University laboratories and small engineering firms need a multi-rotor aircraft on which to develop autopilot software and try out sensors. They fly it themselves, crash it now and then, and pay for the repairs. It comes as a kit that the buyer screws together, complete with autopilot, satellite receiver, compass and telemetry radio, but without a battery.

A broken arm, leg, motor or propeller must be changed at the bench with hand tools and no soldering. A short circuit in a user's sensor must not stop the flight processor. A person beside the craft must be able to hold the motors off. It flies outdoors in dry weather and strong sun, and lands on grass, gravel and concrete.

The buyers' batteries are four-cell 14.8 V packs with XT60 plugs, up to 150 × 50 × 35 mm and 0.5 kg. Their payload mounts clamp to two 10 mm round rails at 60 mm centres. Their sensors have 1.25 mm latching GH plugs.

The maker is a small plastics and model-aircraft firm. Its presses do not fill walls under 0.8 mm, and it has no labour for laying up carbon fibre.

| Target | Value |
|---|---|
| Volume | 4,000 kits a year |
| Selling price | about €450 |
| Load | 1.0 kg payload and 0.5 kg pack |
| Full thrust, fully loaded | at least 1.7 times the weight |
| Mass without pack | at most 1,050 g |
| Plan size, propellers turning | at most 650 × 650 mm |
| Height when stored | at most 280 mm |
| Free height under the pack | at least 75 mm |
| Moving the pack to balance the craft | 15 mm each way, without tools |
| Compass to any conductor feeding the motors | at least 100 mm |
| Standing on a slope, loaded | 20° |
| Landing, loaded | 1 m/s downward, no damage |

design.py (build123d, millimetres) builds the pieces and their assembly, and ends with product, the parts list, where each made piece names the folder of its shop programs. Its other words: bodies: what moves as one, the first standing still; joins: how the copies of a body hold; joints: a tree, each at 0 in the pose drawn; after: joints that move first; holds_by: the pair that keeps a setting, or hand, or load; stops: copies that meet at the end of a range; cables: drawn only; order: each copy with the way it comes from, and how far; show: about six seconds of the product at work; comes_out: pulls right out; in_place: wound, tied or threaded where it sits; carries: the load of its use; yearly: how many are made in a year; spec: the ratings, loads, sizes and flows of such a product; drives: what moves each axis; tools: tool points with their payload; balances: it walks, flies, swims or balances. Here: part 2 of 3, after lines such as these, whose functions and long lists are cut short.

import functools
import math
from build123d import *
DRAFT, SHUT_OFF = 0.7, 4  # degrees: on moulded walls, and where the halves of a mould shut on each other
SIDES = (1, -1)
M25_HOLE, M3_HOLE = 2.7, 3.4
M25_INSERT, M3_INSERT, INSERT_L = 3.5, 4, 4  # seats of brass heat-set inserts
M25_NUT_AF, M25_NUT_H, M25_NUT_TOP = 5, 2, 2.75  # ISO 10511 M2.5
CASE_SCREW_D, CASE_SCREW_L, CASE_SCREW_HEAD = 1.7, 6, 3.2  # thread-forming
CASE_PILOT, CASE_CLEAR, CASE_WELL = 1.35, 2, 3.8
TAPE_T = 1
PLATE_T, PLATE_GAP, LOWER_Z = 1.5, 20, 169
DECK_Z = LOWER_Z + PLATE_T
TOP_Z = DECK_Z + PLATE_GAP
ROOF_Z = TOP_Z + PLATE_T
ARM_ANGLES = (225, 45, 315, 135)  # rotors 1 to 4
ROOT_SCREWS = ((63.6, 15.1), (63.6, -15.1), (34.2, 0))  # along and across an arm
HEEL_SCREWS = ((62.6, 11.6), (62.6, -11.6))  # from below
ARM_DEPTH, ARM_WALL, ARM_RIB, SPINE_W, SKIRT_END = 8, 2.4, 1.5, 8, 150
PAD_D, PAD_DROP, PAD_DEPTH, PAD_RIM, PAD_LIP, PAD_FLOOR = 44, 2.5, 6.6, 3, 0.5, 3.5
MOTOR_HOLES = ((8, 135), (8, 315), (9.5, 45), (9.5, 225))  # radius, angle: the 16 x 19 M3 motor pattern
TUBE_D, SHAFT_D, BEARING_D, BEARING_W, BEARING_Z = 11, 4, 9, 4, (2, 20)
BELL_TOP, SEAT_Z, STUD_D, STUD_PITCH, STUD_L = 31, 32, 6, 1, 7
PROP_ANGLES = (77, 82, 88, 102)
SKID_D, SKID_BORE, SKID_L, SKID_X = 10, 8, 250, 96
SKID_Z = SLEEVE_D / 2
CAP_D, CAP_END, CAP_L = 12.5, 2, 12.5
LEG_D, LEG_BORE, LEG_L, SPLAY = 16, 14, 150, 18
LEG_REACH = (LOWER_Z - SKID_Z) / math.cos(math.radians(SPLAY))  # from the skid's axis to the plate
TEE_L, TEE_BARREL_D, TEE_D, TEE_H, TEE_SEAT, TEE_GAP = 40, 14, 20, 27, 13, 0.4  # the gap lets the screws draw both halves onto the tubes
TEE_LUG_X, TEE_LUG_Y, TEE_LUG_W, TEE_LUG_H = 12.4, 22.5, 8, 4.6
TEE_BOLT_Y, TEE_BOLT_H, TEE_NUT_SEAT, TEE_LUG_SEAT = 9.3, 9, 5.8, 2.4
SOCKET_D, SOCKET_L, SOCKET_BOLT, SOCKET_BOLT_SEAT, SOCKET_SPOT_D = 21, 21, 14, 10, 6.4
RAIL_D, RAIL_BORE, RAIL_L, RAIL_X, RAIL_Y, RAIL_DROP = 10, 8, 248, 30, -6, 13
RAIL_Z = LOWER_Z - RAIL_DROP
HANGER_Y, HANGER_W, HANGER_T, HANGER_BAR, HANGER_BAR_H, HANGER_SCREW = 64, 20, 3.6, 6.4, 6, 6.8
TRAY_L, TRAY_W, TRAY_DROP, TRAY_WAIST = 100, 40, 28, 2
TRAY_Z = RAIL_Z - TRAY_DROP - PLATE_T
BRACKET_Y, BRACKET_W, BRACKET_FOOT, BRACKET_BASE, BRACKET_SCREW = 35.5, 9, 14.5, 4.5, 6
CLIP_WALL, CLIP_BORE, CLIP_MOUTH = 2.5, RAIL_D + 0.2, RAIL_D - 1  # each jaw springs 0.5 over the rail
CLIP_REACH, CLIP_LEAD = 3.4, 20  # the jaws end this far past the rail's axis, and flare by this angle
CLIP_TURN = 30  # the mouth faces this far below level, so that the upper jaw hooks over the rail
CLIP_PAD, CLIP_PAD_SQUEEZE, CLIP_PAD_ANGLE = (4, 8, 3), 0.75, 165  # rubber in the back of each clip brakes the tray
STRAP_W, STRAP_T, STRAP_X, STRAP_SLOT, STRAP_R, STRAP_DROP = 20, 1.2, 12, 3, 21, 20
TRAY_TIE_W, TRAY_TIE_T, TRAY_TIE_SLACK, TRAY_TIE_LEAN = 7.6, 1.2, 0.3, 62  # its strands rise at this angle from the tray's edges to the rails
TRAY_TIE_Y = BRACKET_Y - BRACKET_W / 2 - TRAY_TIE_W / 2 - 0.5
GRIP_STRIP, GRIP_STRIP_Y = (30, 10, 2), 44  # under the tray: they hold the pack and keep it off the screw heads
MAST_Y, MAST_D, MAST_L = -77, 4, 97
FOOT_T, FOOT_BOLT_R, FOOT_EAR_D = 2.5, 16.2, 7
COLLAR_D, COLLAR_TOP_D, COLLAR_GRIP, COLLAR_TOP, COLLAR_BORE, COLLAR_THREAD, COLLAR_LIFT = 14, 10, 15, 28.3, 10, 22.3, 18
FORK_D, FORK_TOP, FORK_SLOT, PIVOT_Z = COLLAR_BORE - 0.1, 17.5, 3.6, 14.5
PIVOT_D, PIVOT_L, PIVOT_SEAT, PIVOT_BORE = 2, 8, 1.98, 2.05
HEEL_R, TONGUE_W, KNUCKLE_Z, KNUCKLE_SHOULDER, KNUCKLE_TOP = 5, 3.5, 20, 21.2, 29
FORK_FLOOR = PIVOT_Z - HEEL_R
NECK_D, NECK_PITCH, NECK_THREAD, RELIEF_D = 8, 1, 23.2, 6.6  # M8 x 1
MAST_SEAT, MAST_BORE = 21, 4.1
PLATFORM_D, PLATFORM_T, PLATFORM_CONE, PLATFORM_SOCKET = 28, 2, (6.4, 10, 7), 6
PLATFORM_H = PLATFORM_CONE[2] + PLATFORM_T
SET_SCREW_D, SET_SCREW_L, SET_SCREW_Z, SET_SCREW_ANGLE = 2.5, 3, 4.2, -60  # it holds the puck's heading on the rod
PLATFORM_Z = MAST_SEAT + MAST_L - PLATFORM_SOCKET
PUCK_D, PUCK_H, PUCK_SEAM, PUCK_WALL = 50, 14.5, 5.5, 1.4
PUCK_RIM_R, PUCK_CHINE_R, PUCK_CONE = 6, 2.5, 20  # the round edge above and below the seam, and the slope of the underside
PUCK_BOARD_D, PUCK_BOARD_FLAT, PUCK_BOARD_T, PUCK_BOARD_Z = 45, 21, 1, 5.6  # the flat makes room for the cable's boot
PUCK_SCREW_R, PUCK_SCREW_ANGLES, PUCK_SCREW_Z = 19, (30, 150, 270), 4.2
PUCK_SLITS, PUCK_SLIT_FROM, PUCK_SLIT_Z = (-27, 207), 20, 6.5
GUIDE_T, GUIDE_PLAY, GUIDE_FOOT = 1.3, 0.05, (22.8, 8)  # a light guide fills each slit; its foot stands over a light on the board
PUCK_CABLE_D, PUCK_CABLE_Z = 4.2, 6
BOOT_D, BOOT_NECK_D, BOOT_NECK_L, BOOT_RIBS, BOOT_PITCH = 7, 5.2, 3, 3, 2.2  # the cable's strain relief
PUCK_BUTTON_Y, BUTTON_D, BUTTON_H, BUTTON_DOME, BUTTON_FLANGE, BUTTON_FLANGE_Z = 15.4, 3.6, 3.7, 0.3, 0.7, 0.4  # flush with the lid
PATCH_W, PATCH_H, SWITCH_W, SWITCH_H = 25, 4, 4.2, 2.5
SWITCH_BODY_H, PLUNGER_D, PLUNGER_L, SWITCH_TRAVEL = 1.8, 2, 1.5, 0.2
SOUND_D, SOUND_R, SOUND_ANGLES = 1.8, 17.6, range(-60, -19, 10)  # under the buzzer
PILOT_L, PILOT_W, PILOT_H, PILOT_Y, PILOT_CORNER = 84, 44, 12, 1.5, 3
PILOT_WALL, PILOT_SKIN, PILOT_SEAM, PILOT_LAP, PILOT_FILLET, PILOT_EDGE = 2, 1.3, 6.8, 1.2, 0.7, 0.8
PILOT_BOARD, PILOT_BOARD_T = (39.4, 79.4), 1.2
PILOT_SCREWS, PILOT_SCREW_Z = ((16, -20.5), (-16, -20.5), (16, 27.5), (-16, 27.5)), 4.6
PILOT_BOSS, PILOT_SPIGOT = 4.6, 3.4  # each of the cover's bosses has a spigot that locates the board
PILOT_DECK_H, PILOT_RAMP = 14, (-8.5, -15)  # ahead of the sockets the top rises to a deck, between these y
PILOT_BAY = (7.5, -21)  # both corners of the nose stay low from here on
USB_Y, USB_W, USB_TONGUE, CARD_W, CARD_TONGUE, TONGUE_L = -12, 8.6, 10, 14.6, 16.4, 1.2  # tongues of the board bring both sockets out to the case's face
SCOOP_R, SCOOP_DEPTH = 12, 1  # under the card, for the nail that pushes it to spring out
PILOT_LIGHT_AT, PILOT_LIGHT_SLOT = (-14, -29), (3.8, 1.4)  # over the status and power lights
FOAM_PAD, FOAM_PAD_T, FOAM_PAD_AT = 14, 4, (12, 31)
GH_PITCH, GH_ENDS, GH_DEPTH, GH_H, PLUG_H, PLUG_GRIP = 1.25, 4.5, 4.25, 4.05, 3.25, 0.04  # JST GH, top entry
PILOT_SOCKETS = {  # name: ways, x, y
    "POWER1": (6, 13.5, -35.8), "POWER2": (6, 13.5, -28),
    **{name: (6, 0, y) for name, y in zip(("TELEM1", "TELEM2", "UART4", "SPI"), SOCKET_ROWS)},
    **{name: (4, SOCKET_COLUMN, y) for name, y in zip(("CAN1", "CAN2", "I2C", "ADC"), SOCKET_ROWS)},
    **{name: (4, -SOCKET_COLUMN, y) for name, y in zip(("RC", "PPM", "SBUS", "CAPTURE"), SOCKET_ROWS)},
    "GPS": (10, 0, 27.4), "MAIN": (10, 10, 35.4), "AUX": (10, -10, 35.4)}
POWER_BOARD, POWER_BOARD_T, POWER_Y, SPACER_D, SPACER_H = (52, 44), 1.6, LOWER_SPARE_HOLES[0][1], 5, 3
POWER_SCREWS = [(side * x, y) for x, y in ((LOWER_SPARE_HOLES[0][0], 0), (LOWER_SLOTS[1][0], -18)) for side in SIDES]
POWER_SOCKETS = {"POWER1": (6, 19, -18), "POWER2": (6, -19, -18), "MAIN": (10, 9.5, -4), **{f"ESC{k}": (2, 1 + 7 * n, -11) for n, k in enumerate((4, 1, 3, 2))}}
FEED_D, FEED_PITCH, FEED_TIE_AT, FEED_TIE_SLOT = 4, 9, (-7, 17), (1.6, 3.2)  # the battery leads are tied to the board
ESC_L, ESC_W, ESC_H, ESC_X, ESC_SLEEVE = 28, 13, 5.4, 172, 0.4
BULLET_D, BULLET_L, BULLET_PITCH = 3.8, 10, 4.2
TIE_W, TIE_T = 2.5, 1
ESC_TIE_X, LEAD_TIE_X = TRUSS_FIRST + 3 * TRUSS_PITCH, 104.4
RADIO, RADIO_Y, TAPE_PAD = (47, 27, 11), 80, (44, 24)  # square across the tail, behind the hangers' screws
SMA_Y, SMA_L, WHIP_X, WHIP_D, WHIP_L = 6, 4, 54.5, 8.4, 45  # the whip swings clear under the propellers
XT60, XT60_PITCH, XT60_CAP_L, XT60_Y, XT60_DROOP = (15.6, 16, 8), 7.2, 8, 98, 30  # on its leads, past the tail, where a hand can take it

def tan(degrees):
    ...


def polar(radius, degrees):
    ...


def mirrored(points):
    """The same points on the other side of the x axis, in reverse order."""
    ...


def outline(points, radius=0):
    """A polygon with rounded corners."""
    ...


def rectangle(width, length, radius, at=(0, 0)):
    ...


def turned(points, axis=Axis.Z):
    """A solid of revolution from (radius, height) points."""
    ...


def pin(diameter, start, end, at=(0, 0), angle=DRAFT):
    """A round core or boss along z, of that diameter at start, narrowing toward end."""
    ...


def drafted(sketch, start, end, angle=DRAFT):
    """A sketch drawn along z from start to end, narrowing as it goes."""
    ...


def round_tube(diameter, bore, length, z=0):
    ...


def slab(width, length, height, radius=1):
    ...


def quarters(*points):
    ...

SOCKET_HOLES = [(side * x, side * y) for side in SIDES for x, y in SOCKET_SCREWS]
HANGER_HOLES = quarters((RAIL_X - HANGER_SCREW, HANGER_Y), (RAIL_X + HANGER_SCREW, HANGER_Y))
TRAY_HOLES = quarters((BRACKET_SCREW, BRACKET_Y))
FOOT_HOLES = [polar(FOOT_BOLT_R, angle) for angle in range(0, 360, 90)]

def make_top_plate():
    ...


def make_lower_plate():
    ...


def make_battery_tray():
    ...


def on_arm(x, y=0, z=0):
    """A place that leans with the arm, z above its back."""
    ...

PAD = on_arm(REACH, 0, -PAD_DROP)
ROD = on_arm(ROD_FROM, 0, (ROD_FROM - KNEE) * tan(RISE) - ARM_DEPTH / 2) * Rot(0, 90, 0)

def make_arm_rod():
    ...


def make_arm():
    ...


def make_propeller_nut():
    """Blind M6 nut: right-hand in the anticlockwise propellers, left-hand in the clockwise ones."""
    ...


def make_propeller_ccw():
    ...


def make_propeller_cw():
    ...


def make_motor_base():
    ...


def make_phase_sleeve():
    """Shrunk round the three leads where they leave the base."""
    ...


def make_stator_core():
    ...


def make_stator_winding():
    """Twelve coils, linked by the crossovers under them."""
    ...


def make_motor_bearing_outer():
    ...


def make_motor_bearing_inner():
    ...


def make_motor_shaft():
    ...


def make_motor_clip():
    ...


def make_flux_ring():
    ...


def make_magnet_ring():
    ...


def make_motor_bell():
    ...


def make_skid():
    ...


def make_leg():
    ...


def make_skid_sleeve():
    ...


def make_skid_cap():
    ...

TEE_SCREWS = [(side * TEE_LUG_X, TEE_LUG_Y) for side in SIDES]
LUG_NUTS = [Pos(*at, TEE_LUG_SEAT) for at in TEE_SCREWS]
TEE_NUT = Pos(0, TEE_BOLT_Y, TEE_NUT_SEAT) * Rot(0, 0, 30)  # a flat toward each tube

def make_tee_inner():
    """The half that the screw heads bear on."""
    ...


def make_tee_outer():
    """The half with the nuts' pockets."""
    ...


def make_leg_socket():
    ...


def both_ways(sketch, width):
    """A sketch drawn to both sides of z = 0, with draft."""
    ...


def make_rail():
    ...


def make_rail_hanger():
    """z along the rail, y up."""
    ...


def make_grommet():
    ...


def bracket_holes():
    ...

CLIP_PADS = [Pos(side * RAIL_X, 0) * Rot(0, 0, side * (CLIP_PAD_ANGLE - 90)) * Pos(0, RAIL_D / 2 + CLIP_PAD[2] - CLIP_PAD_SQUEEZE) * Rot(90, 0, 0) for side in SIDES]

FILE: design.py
def make_tray_bracket():
    """z along the rails, y up from their axes. Two struts on each side carry a clip that snaps onto the rail from within.
    They are of unfilled nylon and spring: pinched together, the clips go on or off between the fitted rails."""
    clip, foot = RAIL_D / 2 + CLIP_WALL, -TRAY_DROP
    lip = math.sqrt(CLIP_BORE**2 - CLIP_MOUTH**2) / 2
    flare = CLIP_MOUTH / 2 + (CLIP_REACH - lip) * tan(CLIP_LEAD)
    mouth = [(lip / 2, CLIP_MOUTH / 2), (lip, CLIP_MOUTH / 2), (CLIP_REACH, flare), (CLIP_REACH, clip + 1), (clip + 1, clip + 1)]
    with BuildSketch() as shape:
        half = [(BRACKET_FOOT, foot), (RAIL_X - 2.2, -4), (RAIL_X - 2, clip - 0.6), (RAIL_X - 9.6, clip - 1), (BRACKET_FOOT - 5.6, foot + BRACKET_BASE)]
        add(outline([*half, *((-x, y) for x, y in reversed(half))]))
        fillet(shape.vertices().group_by(Axis.Y)[1], 2)
        for side in SIDES:
            slot = [(BRACKET_FOOT - 0.2, foot + 4.6), (RAIL_X - 5.6, -6.2), (RAIL_X - 9.6, -1.6), (BRACKET_FOOT - 3.1, foot + 4.6)]
            add(outline([(side * x, y) for x, y in slot], 0.8), mode=Mode.SUBTRACT)
        with Locations(*((side * RAIL_X, 0) for side in SIDES)):
            Circle(clip)
    with BuildPart() as bracket:
        add(both_ways(shape.sketch, BRACKET_W))
        with BuildSketch(Plane.XY.offset(-BRACKET_W)):
            for side in SIDES:
                with Locations(Pos(side * RAIL_X, 0) * Rot(0, 0, -side * CLIP_TURN)):
                    Circle(CLIP_BORE / 2)
                    add(outline([(side * x, y) for x, y in (*mirrored(mouth), *mouth)]))
        extrude(amount=2 * BRACKET_W, mode=Mode.SUBTRACT)
        with Locations(*CLIP_PADS):
            Box(CLIP_PAD[0] + 0.8, 2 * BRACKET_W, 2 * CLIP_PAD[2], align=(Align.CENTER, Align.CENTER, Align.MIN), mode=Mode.SUBTRACT)
        with Locations((0, foot + 0.1, 0)):  # a flat seat for the tray
            Box(2 * BRACKET_FOOT - 1, 0.2, BRACKET_W - 0.2)
        add(bracket_holes(), mode=Mode.SUBTRACT)
    return bracket.part


def make_clip_pad():
    """y along the rail, z toward it. The bevelled ends lead the rail in as it is pushed through."""
    with BuildPart() as pad:
        Box(*CLIP_PAD, align=(Align.CENTER, Align.CENTER, Align.MIN))
        chamfer(pad.edges().filter_by(Axis.X).group_by(Axis.Z)[-1], CLIP_PAD_SQUEEZE)
    return pad.part


def make_tray_tie():
    """z = 0 under the tray. It hangs loosely over both rails, and carries the tray if a clip lets go."""
    level, inner = TRAY_DROP + PLATE_T, RAIL_D / 2 + TRAY_TIE_SLACK
    outer = inner + TRAY_TIE_T
    strand = lambda r, z: (RAIL_X + r / math.sin(math.radians(TRAY_TIE_LEAN)) + (z - level) / tan(TRAY_TIE_LEAN), z)
    loops = []
    for r, low in ((outer, -TRAY_TIE_T), (inner, 0)):
        half = [strand(r, low), strand(r, level + r)]
        with BuildSketch() as loop:
            add(outline([*half, *((-x, z) for x, z in reversed(half))]))
            fillet(loop.vertices().group_by(Axis.Y)[-1], r)
        loops.append(loop.sketch)
    head = [strand(outer - 0.5, 6), strand(outer + 5, 6), strand(outer + 5, 17), strand(outer - 0.5, 17)]
    with BuildPart() as tie:
        with BuildSketch(Plane.XZ):
            add(loops[0])
            add(loops[1], mode=Mode.SUBTRACT)
            add(outline(head))
        extrude(amount=TRAY_TIE_W / 2, both=True)
    return tie.part


def make_battery_strap():
    """z = 0 under the tray."""
    x, top = STRAP_X - STRAP_SLOT / 2 + STRAP_T, PLATE_T + STRAP_T
    centre, low = (0, -STRAP_DROP), -STRAP_DROP + 10
    with BuildPart() as strap:
        with BuildSketch(Plane.XZ):
            for inset, mode in ((0, Mode.ADD), (STRAP_T, Mode.SUBTRACT)):
                with BuildSketch(mode=Mode.PRIVATE) as loop:
                    with Locations(centre):
                        Circle(STRAP_R - inset)
                    Rectangle(3 * STRAP_R, 10, align=(Align.CENTER, Align.MIN), mode=Mode.SUBTRACT)
                    add(outline([(-x + inset, low), (x - inset, low), (x - inset, top - inset), (-x + inset, top - inset)]))
                add(loop.sketch, mode=mode)
            with BuildSketch(mode=Mode.PRIVATE) as tail:
                with Locations((STRAP_R + 1, -STRAP_DROP - 1.5)):
                    Ellipse(9, 10)
                    Ellipse(9 - STRAP_T, 10 - STRAP_T, mode=Mode.SUBTRACT)
                with Locations(centre):
                    Circle(STRAP_R - STRAP_T / 2, mode=Mode.SUBTRACT)
            with BuildSketch(mode=Mode.PRIVATE) as lap:
                with Locations(centre):
                    Circle(STRAP_R + STRAP_T)
                    Circle(STRAP_R - STRAP_T / 2, mode=Mode.SUBTRACT)
                    Rectangle(3 * STRAP_R, 2 * STRAP_R, rotation=-15, align=(Align.CENTER, Align.MIN), mode=Mode.SUBTRACT)
            add([tail.sketch, lap.sketch])
        extrude(amount=STRAP_W / 2, both=True)
        add(slab(STRAP_T + 4.2, STRAP_W + 4.4, 2, 2).moved(Pos(STRAP_R - STRAP_T / 2, 0, -STRAP_DROP - 1)))
    return strap.part


# ---------------------------------------------------------------- mast
def foot_outline():
    with BuildSketch() as cross:
        with BuildLine():
            for angle in range(0, 360, 90):
                at = lambda x, y, more=0: (Rot(0, 0, angle + more) * Pos(x, y)).position
                ThreePointArc(at(FOOT_BOLT_R, -FOOT_EAR_D / 2), at(FOOT_BOLT_R + FOOT_EAR_D / 2, 0), at(FOOT_BOLT_R, FOOT_EAR_D / 2))
                TangentArc(at(FOOT_BOLT_R, FOOT_EAR_D / 2), at(FOOT_BOLT_R, -FOOT_EAR_D / 2, 90), tangent=at(-1, 0))
        make_face()
    return cross.sketch


FOOT_PROFILE = [(FORK_D / 2, FOOT_T), (FORK_D / 2, FORK_TOP - 0.5), (FORK_D / 2 - 0.5, FORK_TOP)]
KNUCKLE_PROFILE = [(FORK_D / 2, FORK_FLOOR), (FORK_D / 2, KNUCKLE_SHOULDER - 0.3), (FORK_D / 2 - 0.3, KNUCKLE_SHOULDER), (RELIEF_D / 2, KNUCKLE_SHOULDER), (RELIEF_D / 2, NECK_THREAD),
                   (NECK_D / 2, NECK_THREAD), (NECK_D / 2, KNUCKLE_TOP - 0.7), (NECK_D / 2 - 0.7, KNUCKLE_TOP)]
COLLAR_PROFILE = [(COLLAR_D / 2 - 0.4, FOOT_T), (COLLAR_D / 2, FOOT_T + 0.4), (COLLAR_D / 2, COLLAR_GRIP), (COLLAR_TOP_D / 2 + 0.5, COLLAR_TOP - 0.5), (COLLAR_TOP_D / 2, COLLAR_TOP)]
PLATFORM_PROFILE = [(PLATFORM_CONE[0] / 2, 0), (PLATFORM_CONE[1] / 2, PLATFORM_CONE[2]), (PLATFORM_D / 2, PLATFORM_CONE[2]), (PLATFORM_D / 2, PLATFORM_H)]


def cross_hole(diameter):
    return pin(diameter, -FORK_D, FORK_D, angle=0).moved(Pos(0, 0, PIVOT_Z) * Rot(0, 90, 0))


def make_mast_foot():
    with BuildPart() as foot:
        extrude(foot_outline(), FOOT_T)
        add(turned([(0, FOOT_T), *FOOT_PROFILE, (0, FORK_TOP)]))
        with Locations((0, 0, FORK_FLOOR)):
            Box(FORK_SLOT, 2 * FORK_D, FORK_TOP, align=(Align.CENTER, Align.CENTER, Align.MIN), mode=Mode.SUBTRACT)
        add([cross_hole(PIVOT_SEAT), *(pin(M25_HOLE, -1, FOOT_T + 1, at, 0) for at in FOOT_HOLES)], mode=Mode.SUBTRACT)
    return foot.part


def make_mast_knuckle():
    """Its square heel stands on the fork's floor; the rounded corner lets it fold forward."""
    with BuildPart() as knuckle:
        add(turned([(0, FORK_FLOOR), *KNUCKLE_PROFILE, (MAST_BORE / 2, KNUCKLE_TOP), (MAST_BORE / 2, MAST_SEAT), (0, MAST_SEAT)]))
        with Locations(*((side * (TONGUE_W + FORK_D) / 2, 0, KNUCKLE_Z) for side in SIDES)):
            Box(FORK_D, 2 * FORK_D, KNUCKLE_Z, align=(Align.CENTER, Align.CENTER, Align.MAX), mode=Mode.SUBTRACT)
        with BuildSketch(Plane.YZ):
            with Locations((0, PIVOT_Z)):
                Rectangle(FORK_D, FORK_D, align=(Align.MAX, Align.MAX))
                Circle(HEEL_R, mode=Mode.SUBTRACT)
        extrude(amount=FORK_D, both=True, mode=Mode.SUBTRACT)
        add(cross_hole(PIVOT_BORE), mode=Mode.SUBTRACT)
    return knuckle.part


def make_mast_collar():
    """Screwed down the knuckle's neck, it sleeves the hinge and presses on the foot's flange."""
    r = COLLAR_BORE / 2
    return turned([*COLLAR_PROFILE, (NECK_D / 2, COLLAR_TOP), (NECK_D / 2, COLLAR_THREAD), (r, COLLAR_THREAD), (r, FOOT_T + 0.5), (r + 0.5, FOOT_T)])


SET_SCREW = Pos(0, 0, SET_SCREW_Z) * Rot(0, 0, SET_SCREW_ANGLE) * Rot(0, 90, 0)  # z outward from the rod's axis


def make_mast_platform():
    with BuildPart() as platform:
        add(turned([(0, PLATFORM_SOCKET), (MAST_BORE / 2, PLATFORM_SOCKET), (MAST_BORE / 2, 0), *PLATFORM_PROFILE, (0, PLATFORM_H)]))
        with Locations(SET_SCREW):
            Cylinder(SET_SCREW_D / 2, PLATFORM_D, align=(Align.CENTER, Align.CENTER, Align.MIN), mode=Mode.SUBTRACT)
    return platform.part


def make_mast_rod():
    return round_tube(MAST_D, 0, MAST_L)


# ---------------------------------------------------------------- receiver puck
PUCK_SCREWS = [polar(PUCK_SCREW_R, angle) for angle in PUCK_SCREW_ANGLES]
PUCK_BOARD_TOP = PUCK_BOARD_Z + PUCK_BOARD_T
LIGHT_GUIDES = [Rot(0, 0, angle) * Rot(90, 0, 0) for angle in PUCK_SLITS]


def dome_section(inset):
    """A shallow crown that runs tangent into the round edge: half a section, down to the seam."""
    rim, rise = PUCK_D / 2 - PUCK_RIM_R, PUCK_H - PUCK_SEAM
    crown = (rim**2 + rise**2 - PUCK_RIM_R**2) / (2 * (rise - PUCK_RIM_R))
    sweep = math.degrees(math.asin(rim / (crown - PUCK_RIM_R)))
    with BuildSketch() as section:
        with BuildLine():
            edge = CenterArc((rim, PUCK_SEAM), PUCK_RIM_R - inset, 0, 90 - sweep)
            top = CenterArc((0, PUCK_H - crown), crown - inset, 90 - sweep, sweep)
            Polyline(top @ 1, (0, PUCK_SEAM), edge @ 0)
        make_face()
    return section.sketch


def puck_dome(inset):
    with BuildPart() as dome:
        with BuildSketch(Plane.XZ):
            add(dome_section(inset))
        revolve()
    return dome.part


def puck_bowl(inset):
    """A flat for the tape, and a cone that runs tangent into the round edge."""
    with BuildPart() as bowl:
        with BuildSketch(Plane.XZ):
            with BuildLine():
                edge = CenterArc((PUCK_D / 2 - PUCK_CHINE_R, PUCK_SEAM), PUCK_CHINE_R - inset, PUCK_CONE - 90, 90 - PUCK_CONE)
                flat = (edge @ 0).X - ((edge @ 0).Y - inset) / tan(PUCK_CONE)
                Polyline(edge @ 1, (0, PUCK_SEAM), (0, inset), (flat, inset), edge @ 0)
            make_face()
        revolve()
    return bowl.part


def puck_cable_way():
    """Through the seam: narrower than the neck of the cable's boot, which lid and base grip between them."""
    r = BOOT_NECK_D / 2 - 0.15
    x, z = polar(r, 2 * SHUT_OFF)
    side = [(x, PUCK_CABLE_Z + z), (x + (PUCK_CABLE_Z + z - PUCK_SEAM) * tan(2 * SHUT_OFF), PUCK_SEAM)]
    with BuildPart() as way:
        with BuildSketch(Plane.XZ.offset(BOOT_NECK_L + 0.6 - PUCK_D / 2)):
            with Locations((0, PUCK_CABLE_Z)):
                Circle(r)
            add(outline([*side, *((-u, v) for u, v in reversed(side))]))
        extrude(amount=-2 * BOOT_NECK_L)
    return way.part


def puck_lid_openings():
    slit = drafted(rectangle(8, GUIDE_T + 2 * GUIDE_PLAY, 0.05, (PUCK_SLIT_FROM + 4, 0)), PUCK_SLIT_Z, PUCK_H, -0.5)
    return [*(slit.moved(Rot(0, 0, angle)) for angle in PUCK_SLITS), pin(BUTTON_D + 0.4, PUCK_SEAM, PUCK_H + 1, (0, PUCK_BUTTON_Y), 0), puck_cable_way()]


def make_puck_lid():
    with BuildPart() as lid:
        add(puck_dome(0))
        add(puck_dome(PUCK_WALL), mode=Mode.SUBTRACT)
        with BuildPart(mode=Mode.PRIVATE) as bosses:
            add([pin(4.2, PUCK_H, PUCK_BOARD_TOP, at) for at in PUCK_SCREWS])
            add(puck_dome(PUCK_WALL / 2), mode=Mode.INTERSECT)
        add(bosses.part)
        add([pin(CASE_PILOT, PUCK_BOARD_TOP, PUCK_SCREW_Z + CASE_SCREW_L + 0.6, at, 0) for at in PUCK_SCREWS], mode=Mode.SUBTRACT)
        add(puck_lid_openings(), mode=Mode.SUBTRACT)
    return lid.part


def make_light_guide():
    """x outward from the puck's axis, y up. Its back lies flush with the lid, and it stands on the slit's floor."""
    inner, (step, foot) = PUCK_SLIT_FROM + GUIDE_PLAY, GUIDE_FOOT
    with BuildPart() as guide:
        with BuildSketch():
            add(dome_section(0))
            add(outline([(inner, PUCK_H), (inner, foot), (step - 0.6, foot), (step, foot - 0.6), (step, PUCK_SLIT_Z), (PUCK_D, PUCK_SLIT_Z), (PUCK_D, PUCK_H)]), mode=Mode.INTERSECT)
        extrude(amount=GUIDE_T / 2, both=True)
    return guide.part


def make_cable_boot():
    """Moulded onto the cable; y = 0 at the puck's rim. Its neck lies between base and lid, and two ears behind the wall take a pull."""
    bore, neck, rib = PUCK_CABLE_D / 2, BOOT_NECK_D / 2, BOOT_D / 2
    ribs = [(r, k * BOOT_PITCH + y) for k in range(BOOT_RIBS) for r, y in ((neck, 0), (rib, 0), (rib, BOOT_PITCH - 0.8), (neck, BOOT_PITCH - 0.8))]
    with BuildPart() as boot:
        add(turned([(0, -BOOT_NECK_L), (neck, -BOOT_NECK_L), *ribs[:-1], (0, ribs[-1][1])], Axis.Y))
        with Locations((0, -BOOT_NECK_L, 0)):
            Box(BOOT_D, 0.9, 1.4, align=(Align.CENTER, Align.MIN, Align.CENTER))
        Cylinder(bore, PUCK_D, rotation=(90, 0, 0), mode=Mode.SUBTRACT)
    return boot.part


def make_puck_base():
    with BuildPart() as base:
        add(puck_bowl(0))
        add(puck_bowl(PUCK_WALL), mode=Mode.SUBTRACT)
        with BuildPart(mode=Mode.PRIVATE) as posts:
            add([pin(CASE_WELL + 2.4, 0, PUCK_BOARD_Z, at) for at in PUCK_SCREWS])
            add([puck_bowl(PUCK_WALL / 2) + puck_dome(PUCK_WALL / 2)], mode=Mode.INTERSECT)
        add(posts.part)
        add([pin(CASE_WELL, -1, PUCK_SCREW_Z, at) for at in PUCK_SCREWS], mode=Mode.SUBTRACT)
        add([pin(CASE_CLEAR, 0, PUCK_H, at, 0) for at in PUCK_SCREWS], mode=Mode.SUBTRACT)
        add([pin(SOUND_D, -1, PUCK_BOARD_Z, polar(SOUND_R, angle), 0) for angle in SOUND_ANGLES], mode=Mode.SUBTRACT)
        add(puck_cable_way(), mode=Mode.SUBTRACT)
    return base.part


def make_puck_board():
    with BuildPart() as board:
        with BuildSketch():
            Circle(PUCK_BOARD_D / 2)
            with Locations((0, PUCK_BOARD_FLAT)):
                Rectangle(PUCK_BOARD_D, PUCK_BOARD_D, align=(Align.CENTER, Align.MIN), mode=Mode.SUBTRACT)
            with Locations(*PUCK_SCREWS):
                Circle(CASE_CLEAR / 2, mode=Mode.SUBTRACT)
        extrude(amount=PUCK_BOARD_T)
    return board.part


def make_patch_antenna():
    return slab(PATCH_W, PATCH_W, PATCH_H, 3)


def make_safety_switch():
    with BuildPart() as switch:
        add(slab(SWITCH_W, 3.2, SWITCH_BODY_H, 0.3))
        add(pin(PLUNGER_D + 0.06, SWITCH_H - PLUNGER_L - SWITCH_TRAVEL, SWITCH_H, angle=0), mode=Mode.SUBTRACT)
    return switch.part


def make_switch_plunger():
    return round_tube(PLUNGER_D, 0, PLUNGER_L, SWITCH_H - PLUNGER_L)


BUTTON_Z = PUCK_BOARD_TOP + SWITCH_H


def make_safety_button():
    """Its flange keeps it under the lid."""
    r, low = BUTTON_D / 2, BUTTON_FLANGE_Z
    with BuildPart() as button:
        with BuildSketch(Plane.XZ):
            with BuildLine():
                side = Polyline((0, BUTTON_H), (0, 0), (r - 0.05, 0), (r, low), (r + BUTTON_FLANGE, low), (r + BUTTON_FLANGE, low + 1), (r, low + 1), (r - 0.05, BUTTON_H - BUTTON_DOME))
                TangentArc(side @ 0, side @ 1, tangent=(1, 0))
            make_face()
        revolve()
    return button.part


# ---------------------------------------------------------------- autopilot
PILOT_BOARD_TOP = PILOT_SEAM + PILOT_BOARD_T


def gh_width(ways):
    return (ways - 1) * GH_PITCH + GH_ENDS


def pilot_outline(inset=0):
    x, y, corner = PILOT_W / 2 - inset, PILOT_L / 2 - inset, max(PILOT_CORNER - 0.6 * inset, 1)
    half = [(x - corner, -y), (x, corner - y), (x, y - corner), (x - corner, y)]
    return outline([*half, *((-u, -v) for u, v in half)], 2.2 - inset / 2)


def pilot_steps(grow):
    """All that lies above the sockets' field, the ramp to the deck and the two low corners at the nose; grown by the skin, it bounds the room inside."""
    (x, y), low, high = PILOT_BAY, PILOT_H - grow, PILOT_DECK_H + 1
    foot, head = (v - grow / 6 for v in PILOT_RAMP)
    with BuildPart() as steps:
        with BuildSketch(Plane.YZ) as side:
            add(outline([(PILOT_L, low), (foot, low), (head + (head - foot) / 2, high - grow), (head + (head - foot) / 2, high + 1), (PILOT_L, high + 1)]))
            fillet(side.vertices().group_by(Axis.Y)[0].sort_by(Axis.X)[0], 6 + grow)
        extrude(amount=PILOT_W, both=True)
        add([drafted(rectangle(30, 30, 1 + grow, (s * (x - grow + 15), y + grow - 15)), low, high, -3) for s in SIDES])
    return steps.part


def pilot_windows():
    return [drafted(rectangle(gh_width(ways) + 0.6, GH_DEPTH + 0.6, 0.3, (x, y)), PILOT_H + 1, PILOT_BOARD_TOP, 0) for ways, x, y in PILOT_SOCKETS.values()]


def pilot_tongues(grow=0):
    """Where the board reaches into the wall, under the USB socket and under the card's."""
    length = 2 * (TONGUE_L + grow)
    return [rectangle(length, USB_TONGUE + 2 * grow, 0.5, (-PILOT_BOARD[0] / 2, USB_Y)), rectangle(CARD_TONGUE + 2 * grow, length, 0.5, (0, PILOT_BOARD[1] / 2))]

def pilot_top(wall, skin, radius):
    """The cover's body, or the room in it, rounded where its sides meet the stepped top."""
    with BuildPart() as body:
        add(drafted(pilot_outline(wall), PILOT_SEAM, PILOT_DECK_H - skin, 1))
        add(pilot_steps(skin), mode=Mode.SUBTRACT)
        tops = [face for face in body.faces() if face.normal_at().Z > 0.5]
        sides = [face for face in body.faces() if abs(face.bounding_box().min.Z - PILOT_SEAM) < 0.01]
        fillet([edge for face in tops for edge in face.edges() if any(edge in side.edges() for side in sides)], radius)
    return body.part


def pilot_cover_room():
    with BuildPart() as room:
        add(pilot_top(PILOT_WALL, PILOT_SKIN, PILOT_FILLET))
        add(drafted(pilot_outline(PILOT_WALL / 2 - 0.05), PILOT_SEAM, PILOT_SEAM + PILOT_LAP + 0.1, 0))
        add([pin(PILOT_BOSS, PILOT_DECK_H, PILOT_BOARD_TOP, at) for at in PILOT_SCREWS], mode=Mode.SUBTRACT)
        add([pin(PILOT_SPIGOT, PILOT_BOARD_TOP, PILOT_SEAM + 0.1, at) for at in PILOT_SCREWS], mode=Mode.SUBTRACT)
        add(drafted(rectangle(4, USB_W, 0.3, (1.4 - PILOT_W / 2, USB_Y)), PILOT_SEAM, PILOT_SEAM + 0.5, SHUT_OFF))  # room for the USB socket's lip
    return room.part


def make_autopilot_cover():
    with BuildPart() as cover:
        add(pilot_top(0, 0, PILOT_EDGE))
        add(pilot_cover_room(), mode=Mode.SUBTRACT)
        add([pin(CASE_PILOT, PILOT_SEAM, PILOT_SCREW_Z + CASE_SCREW_L + 0.5, at, 0) for at in PILOT_SCREWS], mode=Mode.SUBTRACT)
        add([*pilot_windows(), drafted(rectangle(*PILOT_LIGHT_SLOT, 0.6, PILOT_LIGHT_AT), PILOT_H + 1, PILOT_BOARD_TOP, 0)], mode=Mode.SUBTRACT)
    return cover.part


def pilot_notches():
    """For the USB Micro-B socket, the push-push microSD socket and the board's two tongues."""
    return [drafted(rectangle(4.6, USB_W + 0.3, 0.6, (1.4 - PILOT_W / 2, USB_Y)), PILOT_SEAM + PILOT_LAP, PILOT_SEAM - 3.3, SHUT_OFF),
            drafted(rectangle(CARD_W + 0.4, 4.6, 0.6, (0, PILOT_L / 2 - 1.4)), PILOT_SEAM + PILOT_LAP, PILOT_SEAM - 2.2, SHUT_OFF),
            *(drafted(tongue, PILOT_H, PILOT_SEAM, 0) for tongue in pilot_tongues(0.4))]


def make_autopilot_base():
    with BuildPart() as room:
        add(drafted(pilot_outline(PILOT_WALL), PILOT_SEAM + PILOT_LAP, PILOT_SKIN, 0.6))
        fillet(room.faces().sort_by(Axis.Z)[0].edges(), PILOT_FILLET)
    with BuildPart() as base:
        add(drafted(pilot_outline(), PILOT_SEAM, 0, 1))
        fillet(base.faces().sort_by(Axis.Z)[0].edges(), PILOT_FILLET + PILOT_SKIN)
        add(drafted(pilot_outline(PILOT_WALL / 2 + 0.05), PILOT_SEAM, PILOT_SEAM + PILOT_LAP, 0))
        add(room.part, mode=Mode.SUBTRACT)
        add([pin(CASE_WELL + 2.4, PILOT_SKIN - 0.5, PILOT_SEAM, at) for at in PILOT_SCREWS])
        add([pin(CASE_WELL, -1, PILOT_SCREW_Z, at) for at in PILOT_SCREWS], mode=Mode.SUBTRACT)
        add([pin(CASE_CLEAR, 0, PILOT_H, at, 0) for at in PILOT_SCREWS], mode=Mode.SUBTRACT)
        add(pilot_notches(), mode=Mode.SUBTRACT)
        add(pin(2 * SCOOP_R, 0, PILOT_SEAM - 1, (0, PILOT_L / 2 + SCOOP_R - SCOOP_DEPTH), 1), mode=Mode.SUBTRACT)
    return base.part


def make_autopilot_board():
    with BuildPart() as board:
        with BuildSketch() as face:
            RectangleRounded(*PILOT_BOARD, 2.5)
            corners = face.vertices()
            add(pilot_tongues())
            fillet([v for v in face.vertices() - corners if math.isclose(-v.X, PILOT_BOARD[0] / 2) or math.isclose(v.Y, PILOT_BOARD[1] / 2)], 0.5)
            with Locations(*PILOT_SCREWS):
                Circle(PILOT_SPIGOT / 2 + 0.1, mode=Mode.SUBTRACT)
        extrude(amount=PILOT_BOARD_T)
    return board.part


def gh_room(ways):
    return slab(gh_width(ways) - 1.6, GH_DEPTH - 1.5, GH_H, 0.2).moved(Pos(0, 0, 1))


def gh_socket(ways):
    with BuildPart() as socket:
        add(slab(gh_width(ways), GH_DEPTH, GH_H, 0.2))
        add(gh_room(ways), mode=Mode.SUBTRACT)
    return socket.part


def gh_plug(ways):
    with BuildPart() as plug:
        add(slab(gh_width(ways) - 1.6 + PLUG_GRIP, GH_DEPTH - 1.5 + PLUG_GRIP, GH_H, 0.2).moved(Pos(0, 0, 1)))
        add(slab(gh_width(ways) - 0.6, GH_DEPTH - 0.6, PLUG_H, 0.4).moved(Pos(0, 0, GH_H)))
    return plug.part


def make_power_board():
    with BuildPart() as board:
        with BuildSketch():
            RectangleRounded(*POWER_BOARD, 2)
            with Locations(*POWER_SCREWS):
                Circle(M25_HOLE / 2, mode=Mode.SUBTRACT)
            with Locations(FEED_TIE_AT), GridLocations(FEED_PITCH + FEED_D + FEED_TIE_SLOT[0], 0, 2, 1):
                RectangleRounded(*FEED_TIE_SLOT, 0.6, mode=Mode.SUBTRACT)
        extrude(amount=POWER_BOARD_T)
    return board.part


# ---------------------------------------------------------------- other bought units
def make_esc_sleeve():
    """z = 0 against the arm; it hangs below."""
    with BuildPart() as sleeve:
        with BuildSketch(Plane.YZ):
            with Locations((0, -ESC_H / 2)):
                RectangleRounded(ESC_W, ESC_H, 1.4)
                RectangleRounded(ESC_W - 2 * ESC_SLEEVE, ESC_H - 2 * ESC_SLEEVE, 1, mode=Mode.SUBTRACT)
        extrude(amount=ESC_L / 2, both=True)
    return sleeve.part


def make_esc_board():
    """Six transistors above; controller, gate driver and capacitors below; three bullet sockets at the motor's end."""
    with BuildPart() as board:
        with Locations((0, 0, -ESC_H / 2)):
            Box(ESC_L - 1, ESC_W - 2 * ESC_SLEEVE, 1.6)
            with Locations((3, 0, (ESC_H / 2 - ESC_SLEEVE) / 2)):
                with GridLocations(6.5, 5, 3, 2):
                    Box(5, 3.4, ESC_H / 2 - ESC_SLEEVE)
            with Locations((-1, 0, -(ESC_H / 2 - ESC_SLEEVE) / 2)):
                with GridLocations(8, 0, 3, 1):
                    Box(4.5, 7, ESC_H / 2 - ESC_SLEEVE)
            with GridLocations(0, BULLET_PITCH, 1, 3):
                with Locations((ESC_L / 2, 0, 0)):
                    Box(3, 1.4, 1.2)
                with Locations((ESC_L / 2 + 0.5 + BULLET_L / 2, 0, 0)):
                    Cylinder(BULLET_D / 2, BULLET_L, rotation=(0, 90, 0))
    return board.part


def cable_tie(half_width, depth):
    """Over the spine, down through the truss and round what hangs depth below the arm."""
    low = -ARM_DEPTH - depth
    with BuildPart() as tie:
        with BuildSketch(Plane.YZ):
            for grow, mode in ((TIE_T, Mode.ADD), (0, Mode.SUBTRACT)):
                half = [(SPINE_W / 2 + 0.25 + grow, grow), (half_width + grow, -ARM_DEPTH), (half_width + grow, low - grow)]
                add(outline([*half, *((-y, z) for y, z in reversed(half))], 0.3 + grow), mode=mode)
        extrude(amount=TIE_W / 2, both=True)
        add(slab(4.6, 5, 3.4).moved(Pos(0, half_width - 2.5, low - 3.6)))
    return tie.part


def make_feed_tie():
    """Round both battery leads and the web between two slots; z = 0 on the power board."""
    width = FEED_PITCH + FEED_D
    with BuildPart() as tie:
        with BuildSketch(Plane.XZ):
            with Locations((0, (FEED_D - POWER_BOARD_T) / 2)):
                RectangleRounded(width + 2 * TIE_T, FEED_D + POWER_BOARD_T + 2 * TIE_T, TIE_T)
                Rectangle(width, FEED_D + POWER_BOARD_T, mode=Mode.SUBTRACT)
        extrude(amount=TIE_W / 2, both=True)
        add(slab(5, 4.6, 3.4).moved(Pos(width / 2 - 2, 0, FEED_D + 0.2)))
    return tie.part


SMA = Pos(RADIO[0] / 2, SMA_Y, RADIO[2] / 2)  # x along the antenna's socket
RADIO_SOCKET = Location(Plane((GH_H - RADIO[0] / 2, -5, RADIO[2] / 2), (0, 1, 0), (-1, 0, 0)))


def make_radio():
    with BuildPart() as radio:
        add(slab(*RADIO, 2.5))
        fillet(radio.faces().sort_by(Axis.Z)[-1].edges(), 1)
        with BuildSketch(Plane.XY.offset(2)):  # the seam of its case
            Rectangle(RADIO[0], RADIO[1])
            RectangleRounded(RADIO[0] - 0.6, RADIO[1] - 0.6, 2.2, mode=Mode.SUBTRACT)
        extrude(amount=0.3, mode=Mode.SUBTRACT)
        add(gh_room(6).moved(RADIO_SOCKET), mode=Mode.SUBTRACT)
        with Locations((-RADIO[0] / 2, 6, RADIO[2] / 2)):  # USB
            Box(6, 7.6, 2.8, mode=Mode.SUBTRACT)
        with BuildSketch(Plane(SMA.position, (0, 1, 0), (1, 0, 0))):
            RegularPolygon(4, 6, major_radius=False)
        extrude(amount=1.6)
        with Locations(SMA):
            Cylinder(3.1, 2 * SMA_L, rotation=(0, 90, 0))
    return radio.part


def make_radio_whip():
    """In the radio's coordinates: on its SMA socket, and bent down at the elbow."""
    elbow, r = WHIP_X - RADIO[0] / 2, WHIP_D / 2
    with BuildPart() as whip:
        with Locations(SMA * Pos(elbow, 0, 0)):
            add(turned([(0, r + 0.5), (r - 1, r + 0.5), (r, r - 0.5), (r, -25), (r - 0.8, -WHIP_L), (0, -WHIP_L)]))
        fillet(whip.faces().sort_by(Axis.Z)[0].edges(), r - 1)
        with Locations(SMA):
            add(turned([(0, SMA_L), (r + 0.4, SMA_L), (r + 0.4, SMA_L + 11), (r - 0.3, SMA_L + 12), (r - 0.3, elbow), (0, elbow)], Axis.X))
    return whip.part


def xt60_section(inset):
    x, z = XT60[0] / 2 - inset, XT60[2] / 2 - inset
    corner = 2.5 - inset
    half = [(-x, -z), (x - corner, -z), (x, corner - z)]
    return outline([*half, *mirrored(half)])


def make_battery_plug():
    """XT60: y along its pins, from the back of its cap."""
    with BuildPart() as plug:
        with BuildSketch(Plane.XZ.offset(-XT60_CAP_L)):
            add(xt60_section(0))
        extrude(amount=-XT60[1])
        with BuildSketch(Plane.XZ.offset(-XT60_CAP_L - XT60[1] / 2)):
            add(xt60_section(0.8))
            with GridLocations(XT60_PITCH, 0, 2, 1):
                Circle(1.75, mode=Mode.SUBTRACT)
        extrude(amount=-XT60[1] / 2, mode=Mode.SUBTRACT)
    return plug.part


def make_plug_cap():
    """It covers the solder cups, and is ribbed for the fingers."""
    with BuildPart() as cap:
        with BuildSketch(Plane.XZ):
            add(xt60_section(0))
            with GridLocations(XT60_PITCH, 0, 2, 1):
                Circle(FEED_D / 2 + 0.2, mode=Mode.SUBTRACT)
        extrude(amount=-XT60_CAP_L)
        with Locations((0, XT60_CAP_L / 2, 0)), GridLocations(XT60[0], 1.8, 2, 3):
            Box(1, 0.8, XT60[2], mode=Mode.SUBTRACT)
    return cap.part


# ---------------------------------------------------------------- standard parts
def hex_socket(across_flats, top, depth):
    with BuildPart() as socket:
        with BuildSketch(Plane.XY.offset(top)):
            RegularPolygon(across_flats / 2, 6, major_radius=False)
        extrude(amount=-depth)
    return socket.part


def cap_screw(d, length):
    """ISO 4762."""
    r, head = d / 2, {2.5: 4.5, 3: 5.5}[d] / 2
    with BuildPart() as screw:
        add(turned([(0, -length), (r - 0.3, -length), (r, 0.3 - length), (r, 0), (head, 0), (head, 0.9 * d), (head - 0.1 * d, d), (0, d)]))
        add(hex_socket(d - 0.5, d, 0.55 * d), mode=Mode.SUBTRACT)
    return screw.part


def button_screw(length):
    """ISO 7380 M2.5."""
    with BuildPart() as screw:
        add(turned([(0, -length), (0.95, -length), (1.25, 0.3 - length), (1.25, 0), (2.35, 0), (2.35, 0.2), (2.1, 0.6), (1.6, 1.05), (0.95, 1.4), (0, 1.4)]))
        add(hex_socket(1.5, 1.4, 0.9), mode=Mode.SUBTRACT)
    return screw.part


def make_set_screw():
    """ISO 4026."""
    r = SET_SCREW_D / 2
    with BuildPart() as screw:
        add(turned([(0, -SET_SCREW_L), (r - 0.3, -SET_SCREW_L), (r, 0.3 - SET_SCREW_L), (r, 0), (0, 0)]))
        add(hex_socket(1.3, 0, 1.2), mode=Mode.SUBTRACT)
    return screw.part


def make_case_screw():
    r, head = CASE_SCREW_D / 2, CASE_SCREW_HEAD / 2
    with BuildPart() as screw:
        add(turned([(0, -CASE_SCREW_L), (r - 0.3, -CASE_SCREW_L), (r, 0.5 - CASE_SCREW_L), (r, 0), (head, 0), (head, 0.8), (head - 0.5, 1.2), (0, 1.2)]))
        add(hex_socket(1.3, 1.2, 0.7), mode=Mode.SUBTRACT)
    return screw.part


def make_nut():
    """ISO 10511 M2.5, with its nylon ring."""
    with BuildPart() as nut:
        with BuildSketch():
            RegularPolygon(M25_NUT_AF / 2, 6, major_radius=False, rotation=30)
        extrude(amount=M25_NUT_H)
        add(turned([(0, M25_NUT_H), (2.35, M25_NUT_H), (2.35, M25_NUT_TOP - 0.35), (2, M25_NUT_TOP), (0, M25_NUT_TOP)]))
        Hole(2.5 / 2)
    return nut.part


def insert(d):
    return round_tube(d + 1, d, INSERT_L, -INSERT_L)


# ---------------------------------------------------------------- places
FLIP = Rot(180, 0, 0)
ROTORS = (1, 2, 3, 4)
ARMS = [Pos(0, 0, TOP_Z) * Rot(0, 0, angle) for angle in ARM_ANGLES]
MOTORS = [arm * PAD for arm in ARMS]
BELLS = [motor * Rot(0, 0, angle) for motor, angle in zip(MOTORS, PROP_ANGLES)]
PROPS = [bell * Pos(0, 0, SEAT_Z) for bell in BELLS]
ESC = on_arm(ESC_X) * Pos(0, 0, -ARM_DEPTH)
HALF_TURNS = [Rot(0, 0, 0), Rot(0, 0, 180)]
LEGS = [turn * Pos(SKID_X, 0, SKID_Z) * Rot(0, -SPLAY, 0) for turn in HALF_TURNS]
TEES_OUTER = [leg * Location(Plane((0, 0, 0), (0, 1, 0), (1, 0, 0))) for leg in LEGS]
TEES_INNER = [tee * Rot(0, 180, 0) for tee in TEES_OUTER]
SOCKETS = [leg * Pos(0, 0, LEG_REACH) for leg in LEGS]
SKID_ENDS = [leg * Rot(90 * side, 0, 0) for leg in LEGS for side in SIDES]
HANGERS = [Pos(x, y, RAIL_Z) * Rot(90, 0, 0) for x, y in quarters((RAIL_X, HANGER_Y))]
BRACKETS = [Pos(0, side * BRACKET_Y, RAIL_Z) * Rot(90, 0, 0) for side in SIDES]
MAST = Pos(0, MAST_Y, DECK_Z)
PUCK = MAST * Pos(0, 0, PLATFORM_Z + PLATFORM_H + TAPE_T)
PILOT = Pos(0, PILOT_Y, ROOF_Z + FOAM_PAD_T)
POWER = Pos(0, POWER_Y, DECK_Z + SPACER_H)
RADIO_AT = Pos(0, RADIO_Y, DECK_Z + TAPE_T)
PLUG_AT = Pos(FEED_TIE_AT[0], XT60_Y, DECK_Z + TAPE_T + RADIO[2]) * Rot(-XT60_DROOP, 0, 0)
SOCKET_PLACES = {  # (board, name): ways, place
    **{("pilot", name): (ways, PILOT * Pos(x, y, PILOT_BOARD_TOP)) for name, (ways, x, y) in PILOT_SOCKETS.items()},
    **{("power", name): (ways, POWER * Pos(x, y, POWER_BOARD_T)) for name, (ways, x, y) in POWER_SOCKETS.items()}}
PLUGGED = [key for key in SOCKET_PLACES if key[1] in ("POWER1", "MAIN", "TELEM1", "GPS") or key[1].startswith("ESC")]


def with_ways(keys, ways):
    return [key for key in keys if SOCKET_PLACES[key][0] == ways]


def socket_copy(key, kind="Socket"):
    ways = SOCKET_PLACES[key][0]
    return f"{kind} {ways} way-{with_ways(PLUGGED if kind == 'Plug' else SOCKET_PLACES, ways).index(key) + 1}"


if __name__ == "__main__":
    arm, arm_rod, nut, case_screw = make_arm(), make_arm_rod(), make_nut(), make_case_screw()
    insert_m25, insert_m3, screw_m25, button_screw_6, button_screw_8 = insert(2.5), insert(3), cap_screw(2.5, 6), button_screw(6), button_screw(8)
    motor_screw, socket_screw, lug_screw, tee_bolt, socket_bolt = cap_screw(3, 8), cap_screw(3, 6), cap_screw(2.5, 10), cap_screw(2.5, 18), cap_screw(2.5, 25)
    motor_base, stator_core, winding, motor_shaft, motor_clip = make_motor_base(), make_stator_core(), make_stator_winding(), make_motor_shaft(), make_motor_clip()
    bearing_outer, bearing_inner, flux_ring, magnet_ring, bell = make_motor_bearing_outer(), make_motor_bearing_inner(), make_flux_ring(), make_magnet_ring(), make_motor_bell()
    propeller_ccw, propeller_cw, propeller_nut, phase_sleeve = make_propeller_ccw(), make_propeller_cw(), make_propeller_nut(), make_phase_sleeve()
    esc_sleeve, esc_board, esc_tie, lead_tie = make_esc_sleeve(), make_esc_board(), cable_tie(ESC_W / 2, ESC_H), cable_tie(SPINE_W / 2 + 0.25, 3)
    skid, leg, sleeve, cap, tee_inner, tee_outer, leg_socket = make_skid(), make_leg(), make_skid_sleeve(), make_skid_cap(), make_tee_inner(), make_tee_outer(), make_leg_socket()
    rail, hanger, grommet, bracket, light_guide, tray_tie = make_rail(), make_rail_hanger(), make_grommet(), make_tray_bracket(), make_light_guide(), make_tray_tie()
    foam_pad, spacer, grip_strip, clip_pad = slab(FOAM_PAD, FOAM_PAD, FOAM_PAD_T), round_tube(SPACER_D, M25_HOLE, SPACER_H), slab(*GRIP_STRIP), make_clip_pad()
    sockets, plugs = {ways: gh_socket(ways) for ways in (2, 4, 6, 10)}, {ways: gh_plug(ways) for ways in (2, 6, 10)}
    assembly = Compound(children=[
        Pos(0, 0, LOWER_Z) * make_lower_plate(),  # Lower plate-1
        Pos(0, 0, TOP_Z) * make_top_plate(),  # Top plate-1
        *[place * arm for place in ARMS],  # Arm
        *[place * ROD * arm_rod for place in ARMS],  # Arm rod
        *[place * Pos(*at) * insert_m25 for place in ARMS for at in ROOT_SCREWS],  # Root insert
        *[place * Pos(*at, -PLATE_GAP) * FLIP * insert_m25 for place in ARMS for at in HEEL_SCREWS],  # Heel insert
        *[place * Pos(*at, PLATE_T) * screw_m25 for place in ARMS for at in ROOT_SCREWS],  # Root screw
        *[place * Pos(*at, -PLATE_GAP - PLATE_T) * FLIP * screw_m25 for place in ARMS for at in HEEL_SCREWS],  # Heel screw
        *[place * motor_base for place in MOTORS],  # Motor base
        *[place * phase_sleeve for place in MOTORS],  # Phase sleeve
        *[place * stator_core for place in MOTORS],  # Stator core
        *[place * winding for place in MOTORS],  # Stator winding
        *[place * Pos(0, 0, z) * bearing_outer for place in MOTORS for z in BEARING_Z],  # Bearing outer ring
        *[place * Pos(0, 0, z) * bearing_inner for place in BELLS for z in BEARING_Z],  # Bearing inner ring
        *[place * motor_shaft for place in BELLS],  # Motor shaft
        *[place * motor_clip for place in BELLS],  # Shaft clip
        *[place * flux_ring for place in BELLS],  # Flux ring
        *[place * magnet_ring for place in BELLS],  # Magnet ring
        *[place * bell for place in BELLS],  # Motor bell
        *[place * Pos(*polar(*hole), -PAD_FLOOR) * FLIP * motor_screw for place in MOTORS for hole in MOTOR_HOLES],  # Motor screw
        *[place * propeller_ccw for place in PROPS[:2]],  # Propeller CCW
        *[place * propeller_cw for place in PROPS[2:]],  # Propeller CW
        *[place * propeller_nut for place in PROPS[:2]],  # Propeller nut RH
        *[place * propeller_nut for place in PROPS[2:]],  # Propeller nut LH
        *[place * ESC * esc_sleeve for place in ARMS],  # ESC sleeve
        *[place * ESC * esc_board for place in ARMS],  # ESC board
        *[place * on_arm(ESC_TIE_X) * esc_tie for place in ARMS],  # ESC tie
        *[place * on_arm(LEAD_TIE_X) * lead_tie for place in ARMS],  # Lead tie
        *[place * Rot(90, 0, 0) * Pos(0, 0, -SKID_L / 2) * skid for place in LEGS],  # Skid
        *[place * Pos(0, 0, TEE_L / 2 + 0.3) * sleeve for place in SKID_ENDS],  # Skid sleeve
        *[place * Pos(0, 0, SKID_L / 2 + CAP_END) * FLIP * cap for place in SKID_ENDS],  # Skid cap
        *[place * Pos(0, 0, TEE_SEAT) * leg for place in LEGS],  # Leg
        *[place * tee_inner for place in TEES_INNER],  # Tee inner
        *[place * tee_outer for place in TEES_OUTER],  # Tee outer
        *[place * Pos(*at, TEE_LUG_H) * lug_screw for place in TEES_INNER for at in TEE_SCREWS],  # Lug screw
        *[place * Pos(0, TEE_BOLT_Y, TEE_BOLT_H) * tee_bolt for place in TEES_INNER],  # Tee bolt
        *[place * at * nut for place in TEES_OUTER for at in LUG_NUTS],  # Lug nut
        *[place * TEE_NUT * nut for place in TEES_OUTER],  # Tee nut
        *[place * leg_socket for place in SOCKETS],  # Leg socket
        *[place * Pos(0, SOCKET_BOLT_SEAT, -SOCKET_BOLT) * Rot(-90, 0, 0) * socket_bolt for place in SOCKETS],  # Socket bolt
        *[place * Pos(0, -SOCKET_BOLT_SEAT, -SOCKET_BOLT) * Rot(90, 0, 0) * nut for place in SOCKETS],  # Socket nut
        *[Pos(*at, LOWER_Z) * insert_m3 for at in SOCKET_HOLES],  # Socket insert
        *[Pos(*at, DECK_Z) * socket_screw for at in SOCKET_HOLES],  # Socket screw
        *[place * hanger for place in HANGERS],  # Rail hanger
        *[place * grommet for place in HANGERS],  # Grommet
        *[Pos(x + side * HANGER_SCREW, y, LOWER_Z) * insert_m25 for x, y in quarters((RAIL_X, HANGER_Y)) for side in SIDES],  # Hanger insert
        *[Pos(*at, DECK_Z) * screw_m25 for at in HANGER_HOLES],  # Hanger screw
        *[Pos(side * RAIL_X, RAIL_Y + RAIL_L / 2, RAIL_Z) * Rot(90, 0, 0) * rail for side in SIDES],  # Rail
        *[place * bracket for place in BRACKETS],  # Tray bracket
        *[place * at * clip_pad for place in BRACKETS for at in CLIP_PADS],  # Clip pad
        *[Pos(*at, TRAY_Z + PLATE_T) * FLIP * insert_m25 for at in TRAY_HOLES],  # Bracket insert
        Pos(0, 0, TRAY_Z) * make_battery_tray(),  # Battery tray-1
        *[Pos(*at, TRAY_Z) * FLIP * button_screw_6 for at in TRAY_HOLES],  # Tray screw
        *[Pos(0, side * GRIP_STRIP_Y, TRAY_Z) * FLIP * grip_strip for side in SIDES],  # Grip strip
        Pos(0, 0, TRAY_Z) * make_battery_strap(),  # Battery strap-1
        *[Pos(0, side * TRAY_TIE_Y, TRAY_Z) * tray_tie for side in SIDES],  # Tray tie
        MAST * make_mast_foot(),  # Mast foot-1
        *[MAST * Pos(*at, FOOT_T) * button_screw_8 for at in FOOT_HOLES],  # Foot screw
        *[MAST * Pos(*at, -PLATE_T) * FLIP * nut for at in FOOT_HOLES],  # Foot nut
        MAST * make_mast_knuckle(),  # Mast knuckle-1
        MAST * Pos(-PIVOT_L / 2, 0, PIVOT_Z) * Rot(0, 90, 0) * round_tube(PIVOT_D, 0, PIVOT_L),  # Pivot pin-1
        MAST * make_mast_collar(),  # Mast collar-1
        MAST * Pos(0, 0, MAST_SEAT) * make_mast_rod(),  # Mast rod-1
        MAST * Pos(0, 0, PLATFORM_Z) * make_mast_platform(),  # Mast platform-1
        MAST * Pos(0, 0, PLATFORM_Z) * SET_SCREW * Pos(0, 0, MAST_D / 2 + SET_SCREW_L) * make_set_screw(),  # Platform screw-1
        PUCK * round_tube(PLATFORM_D - 2, 0, TAPE_T, -TAPE_T),  # Puck tape-1
        PUCK * make_puck_base(),  # Puck base-1
        PUCK * make_puck_lid(),  # Puck lid-1
        *[PUCK * place * light_guide for place in LIGHT_GUIDES],  # Light guide
        PUCK * Pos(0, PUCK_D / 2, PUCK_CABLE_Z) * make_cable_boot(),  # Cable boot-1
        PUCK * Pos(0, 0, PUCK_BOARD_Z) * make_puck_board(),  # Puck board-1
        PUCK * Pos(0, 0, PUCK_BOARD_TOP) * make_patch_antenna(),  # Patch antenna-1
        PUCK * Pos(0, PUCK_BUTTON_Y, PUCK_BOARD_TOP) * make_safety_switch(),  # Safety switch-1
        PUCK * Pos(0, PUCK_BUTTON_Y, PUCK_BOARD_TOP) * make_switch_plunger(),  # Switch plunger-1
        PUCK * Pos(0, PUCK_BUTTON_Y, BUTTON_Z) * make_safety_button(),  # Safety button-1
        *[PUCK * Pos(*at, PUCK_SCREW_Z) * FLIP * case_screw for at in PUCK_SCREWS],  # Puck screw
        *[PILOT * Pos(*at, -FOAM_PAD_T) * foam_pad for at in quarters(FOAM_PAD_AT)],  # Foam pad
        PILOT * make_autopilot_base(),  # Autopilot base-1
        PILOT * make_autopilot_cover(),  # Autopilot cover-1
        PILOT * Pos(0, 0, PILOT_SEAM) * make_autopilot_board(),  # Autopilot board-1
        *[PILOT * Pos(*at, PILOT_SCREW_Z) * FLIP * case_screw for at in PILOT_SCREWS],  # Autopilot screw
        POWER * make_power_board(),  # Power board-1
        *[POWER * Pos(*at, -SPACER_H) * spacer for at in POWER_SCREWS],  # Power spacer
        *[POWER * Pos(*at, POWER_BOARD_T) * lug_screw for at in POWER_SCREWS],  # Power screw
        *[POWER * Pos(*at, -SPACER_H - PLATE_T) * FLIP * nut for at in POWER_SCREWS],  # Power nut
        *[SOCKET_PLACES[key][1] * sockets[2] for key in with_ways(SOCKET_PLACES, 2)],  # Socket 2 way
        *[SOCKET_PLACES[key][1] * sockets[4] for key in with_ways(SOCKET_PLACES, 4)],  # Socket 4 way
        *[SOCKET_PLACES[key][1] * sockets[6] for key in with_ways(SOCKET_PLACES, 6)],  # Socket 6 way
        *[SOCKET_PLACES[key][1] * sockets[10] for key in with_ways(SOCKET_PLACES, 10)],  # Socket 10 way
        *[SOCKET_PLACES[key][1] * plugs[2] for key in with_ways(PLUGGED, 2)],  # Plug 2 way
        *[SOCKET_PLACES[key][1] * plugs[6] for key in with_ways(PLUGGED, 6)],  # Plug 6 way
        *[SOCKET_PLACES[key][1] * plugs[10] for key in with_ways(PLUGGED, 10)],  # Plug 10 way
        RADIO_AT * Pos(0, 0, -TAPE_T) * slab(*TAPE_PAD, TAPE_T),  # Tape pad-1
        RADIO_AT * make_radio(),  # Radio-1
        RADIO_AT * RADIO_SOCKET * plugs[6],  # Radio plug-1
        RADIO_AT * make_radio_whip(),  # Radio whip-1
        PLUG_AT * make_battery_plug(),  # Battery plug-1
        PLUG_AT * make_plug_cap(),  # Plug cap-1

        POWER * Pos(*FEED_TIE_AT, POWER_BOARD_T) * make_feed_tie(),  # Feed tie-1
    ])


# ---------------------------------------------------------------- product
UP, DOWN = [0, 0, 1], [0, 0, -1]
BLACK, BLACK_ANODISED, FROSTED = "#1c1c1e plastic", "black anodised", "#8d9094 plastic"
MOTOR = "brushless outrunner motor 2216, 880 KV, 4S 17 A 270 W, M6 stud, two of each hand"
CONTROLLER = "brushless speed controller 20 A, 2 to 4S, with 3.5 mm bullet sockets"
SWITCH = "tact switch 4.2 x 3.2 x 2.5, travel 0.2, 50 mA, with its own return dome"
TELEMETRY = "telemetry radio 433 MHz 100 mW, 5 V, with hinged 50 mm whip antenna"
BATTERY_PLUG = "XT60 plug, 60 A, with its snap-on cap"


def point(place, x=0, y=0, z=0):
    return [round(v, 2) for v in (place * Pos(x, y, z)).position]


def way(place, x=0, y=0, z=1):
    return [round(v, 5) for v in ((place * Pos(x, y, z)).position - place.position).normalized()]


def copies(piece, count, set_number=1):
    """The names of that many copies: the first such set, or a later one."""
    return [f"{piece}-{(set_number - 1) * count + k + 1}" for k in range(count)]


def made(folder, material, finish, **more):
    return {"folder": folder, "material": material, "finish": finish, **more}


def bought(name, material, finish, grams, **more):
    return {"bought": name, "material": material, "finish": finish, "grams": grams, **more}


def carbon(name, grams):
    return bought(name, "carbon fibre", "#26262a plastic", grams)


def thread(male, d, pitch, start, end, at=(0, 0)):
    return {"male": male, "d": d, "pitch": pitch, "from": [*at, start], "to": [*at, end]}


def put(names, direction=UP, travel=20, **more):
    return {"put": [names] if isinstance(names, str) else names, "from": direction, "travel": travel, **more}


def stator_parts(k):
    return [f"Motor base-{k}", f"Phase sleeve-{k}", f"Stator core-{k}", f"Stator winding-{k}", *copies("Bearing outer ring", 2, k)]


def rotor_parts(k):
    return [f"Motor bell-{k}", f"Flux ring-{k}", f"Magnet ring-{k}", f"Motor shaft-{k}", f"Shaft clip-{k}", *copies("Bearing inner ring", 2, k)]
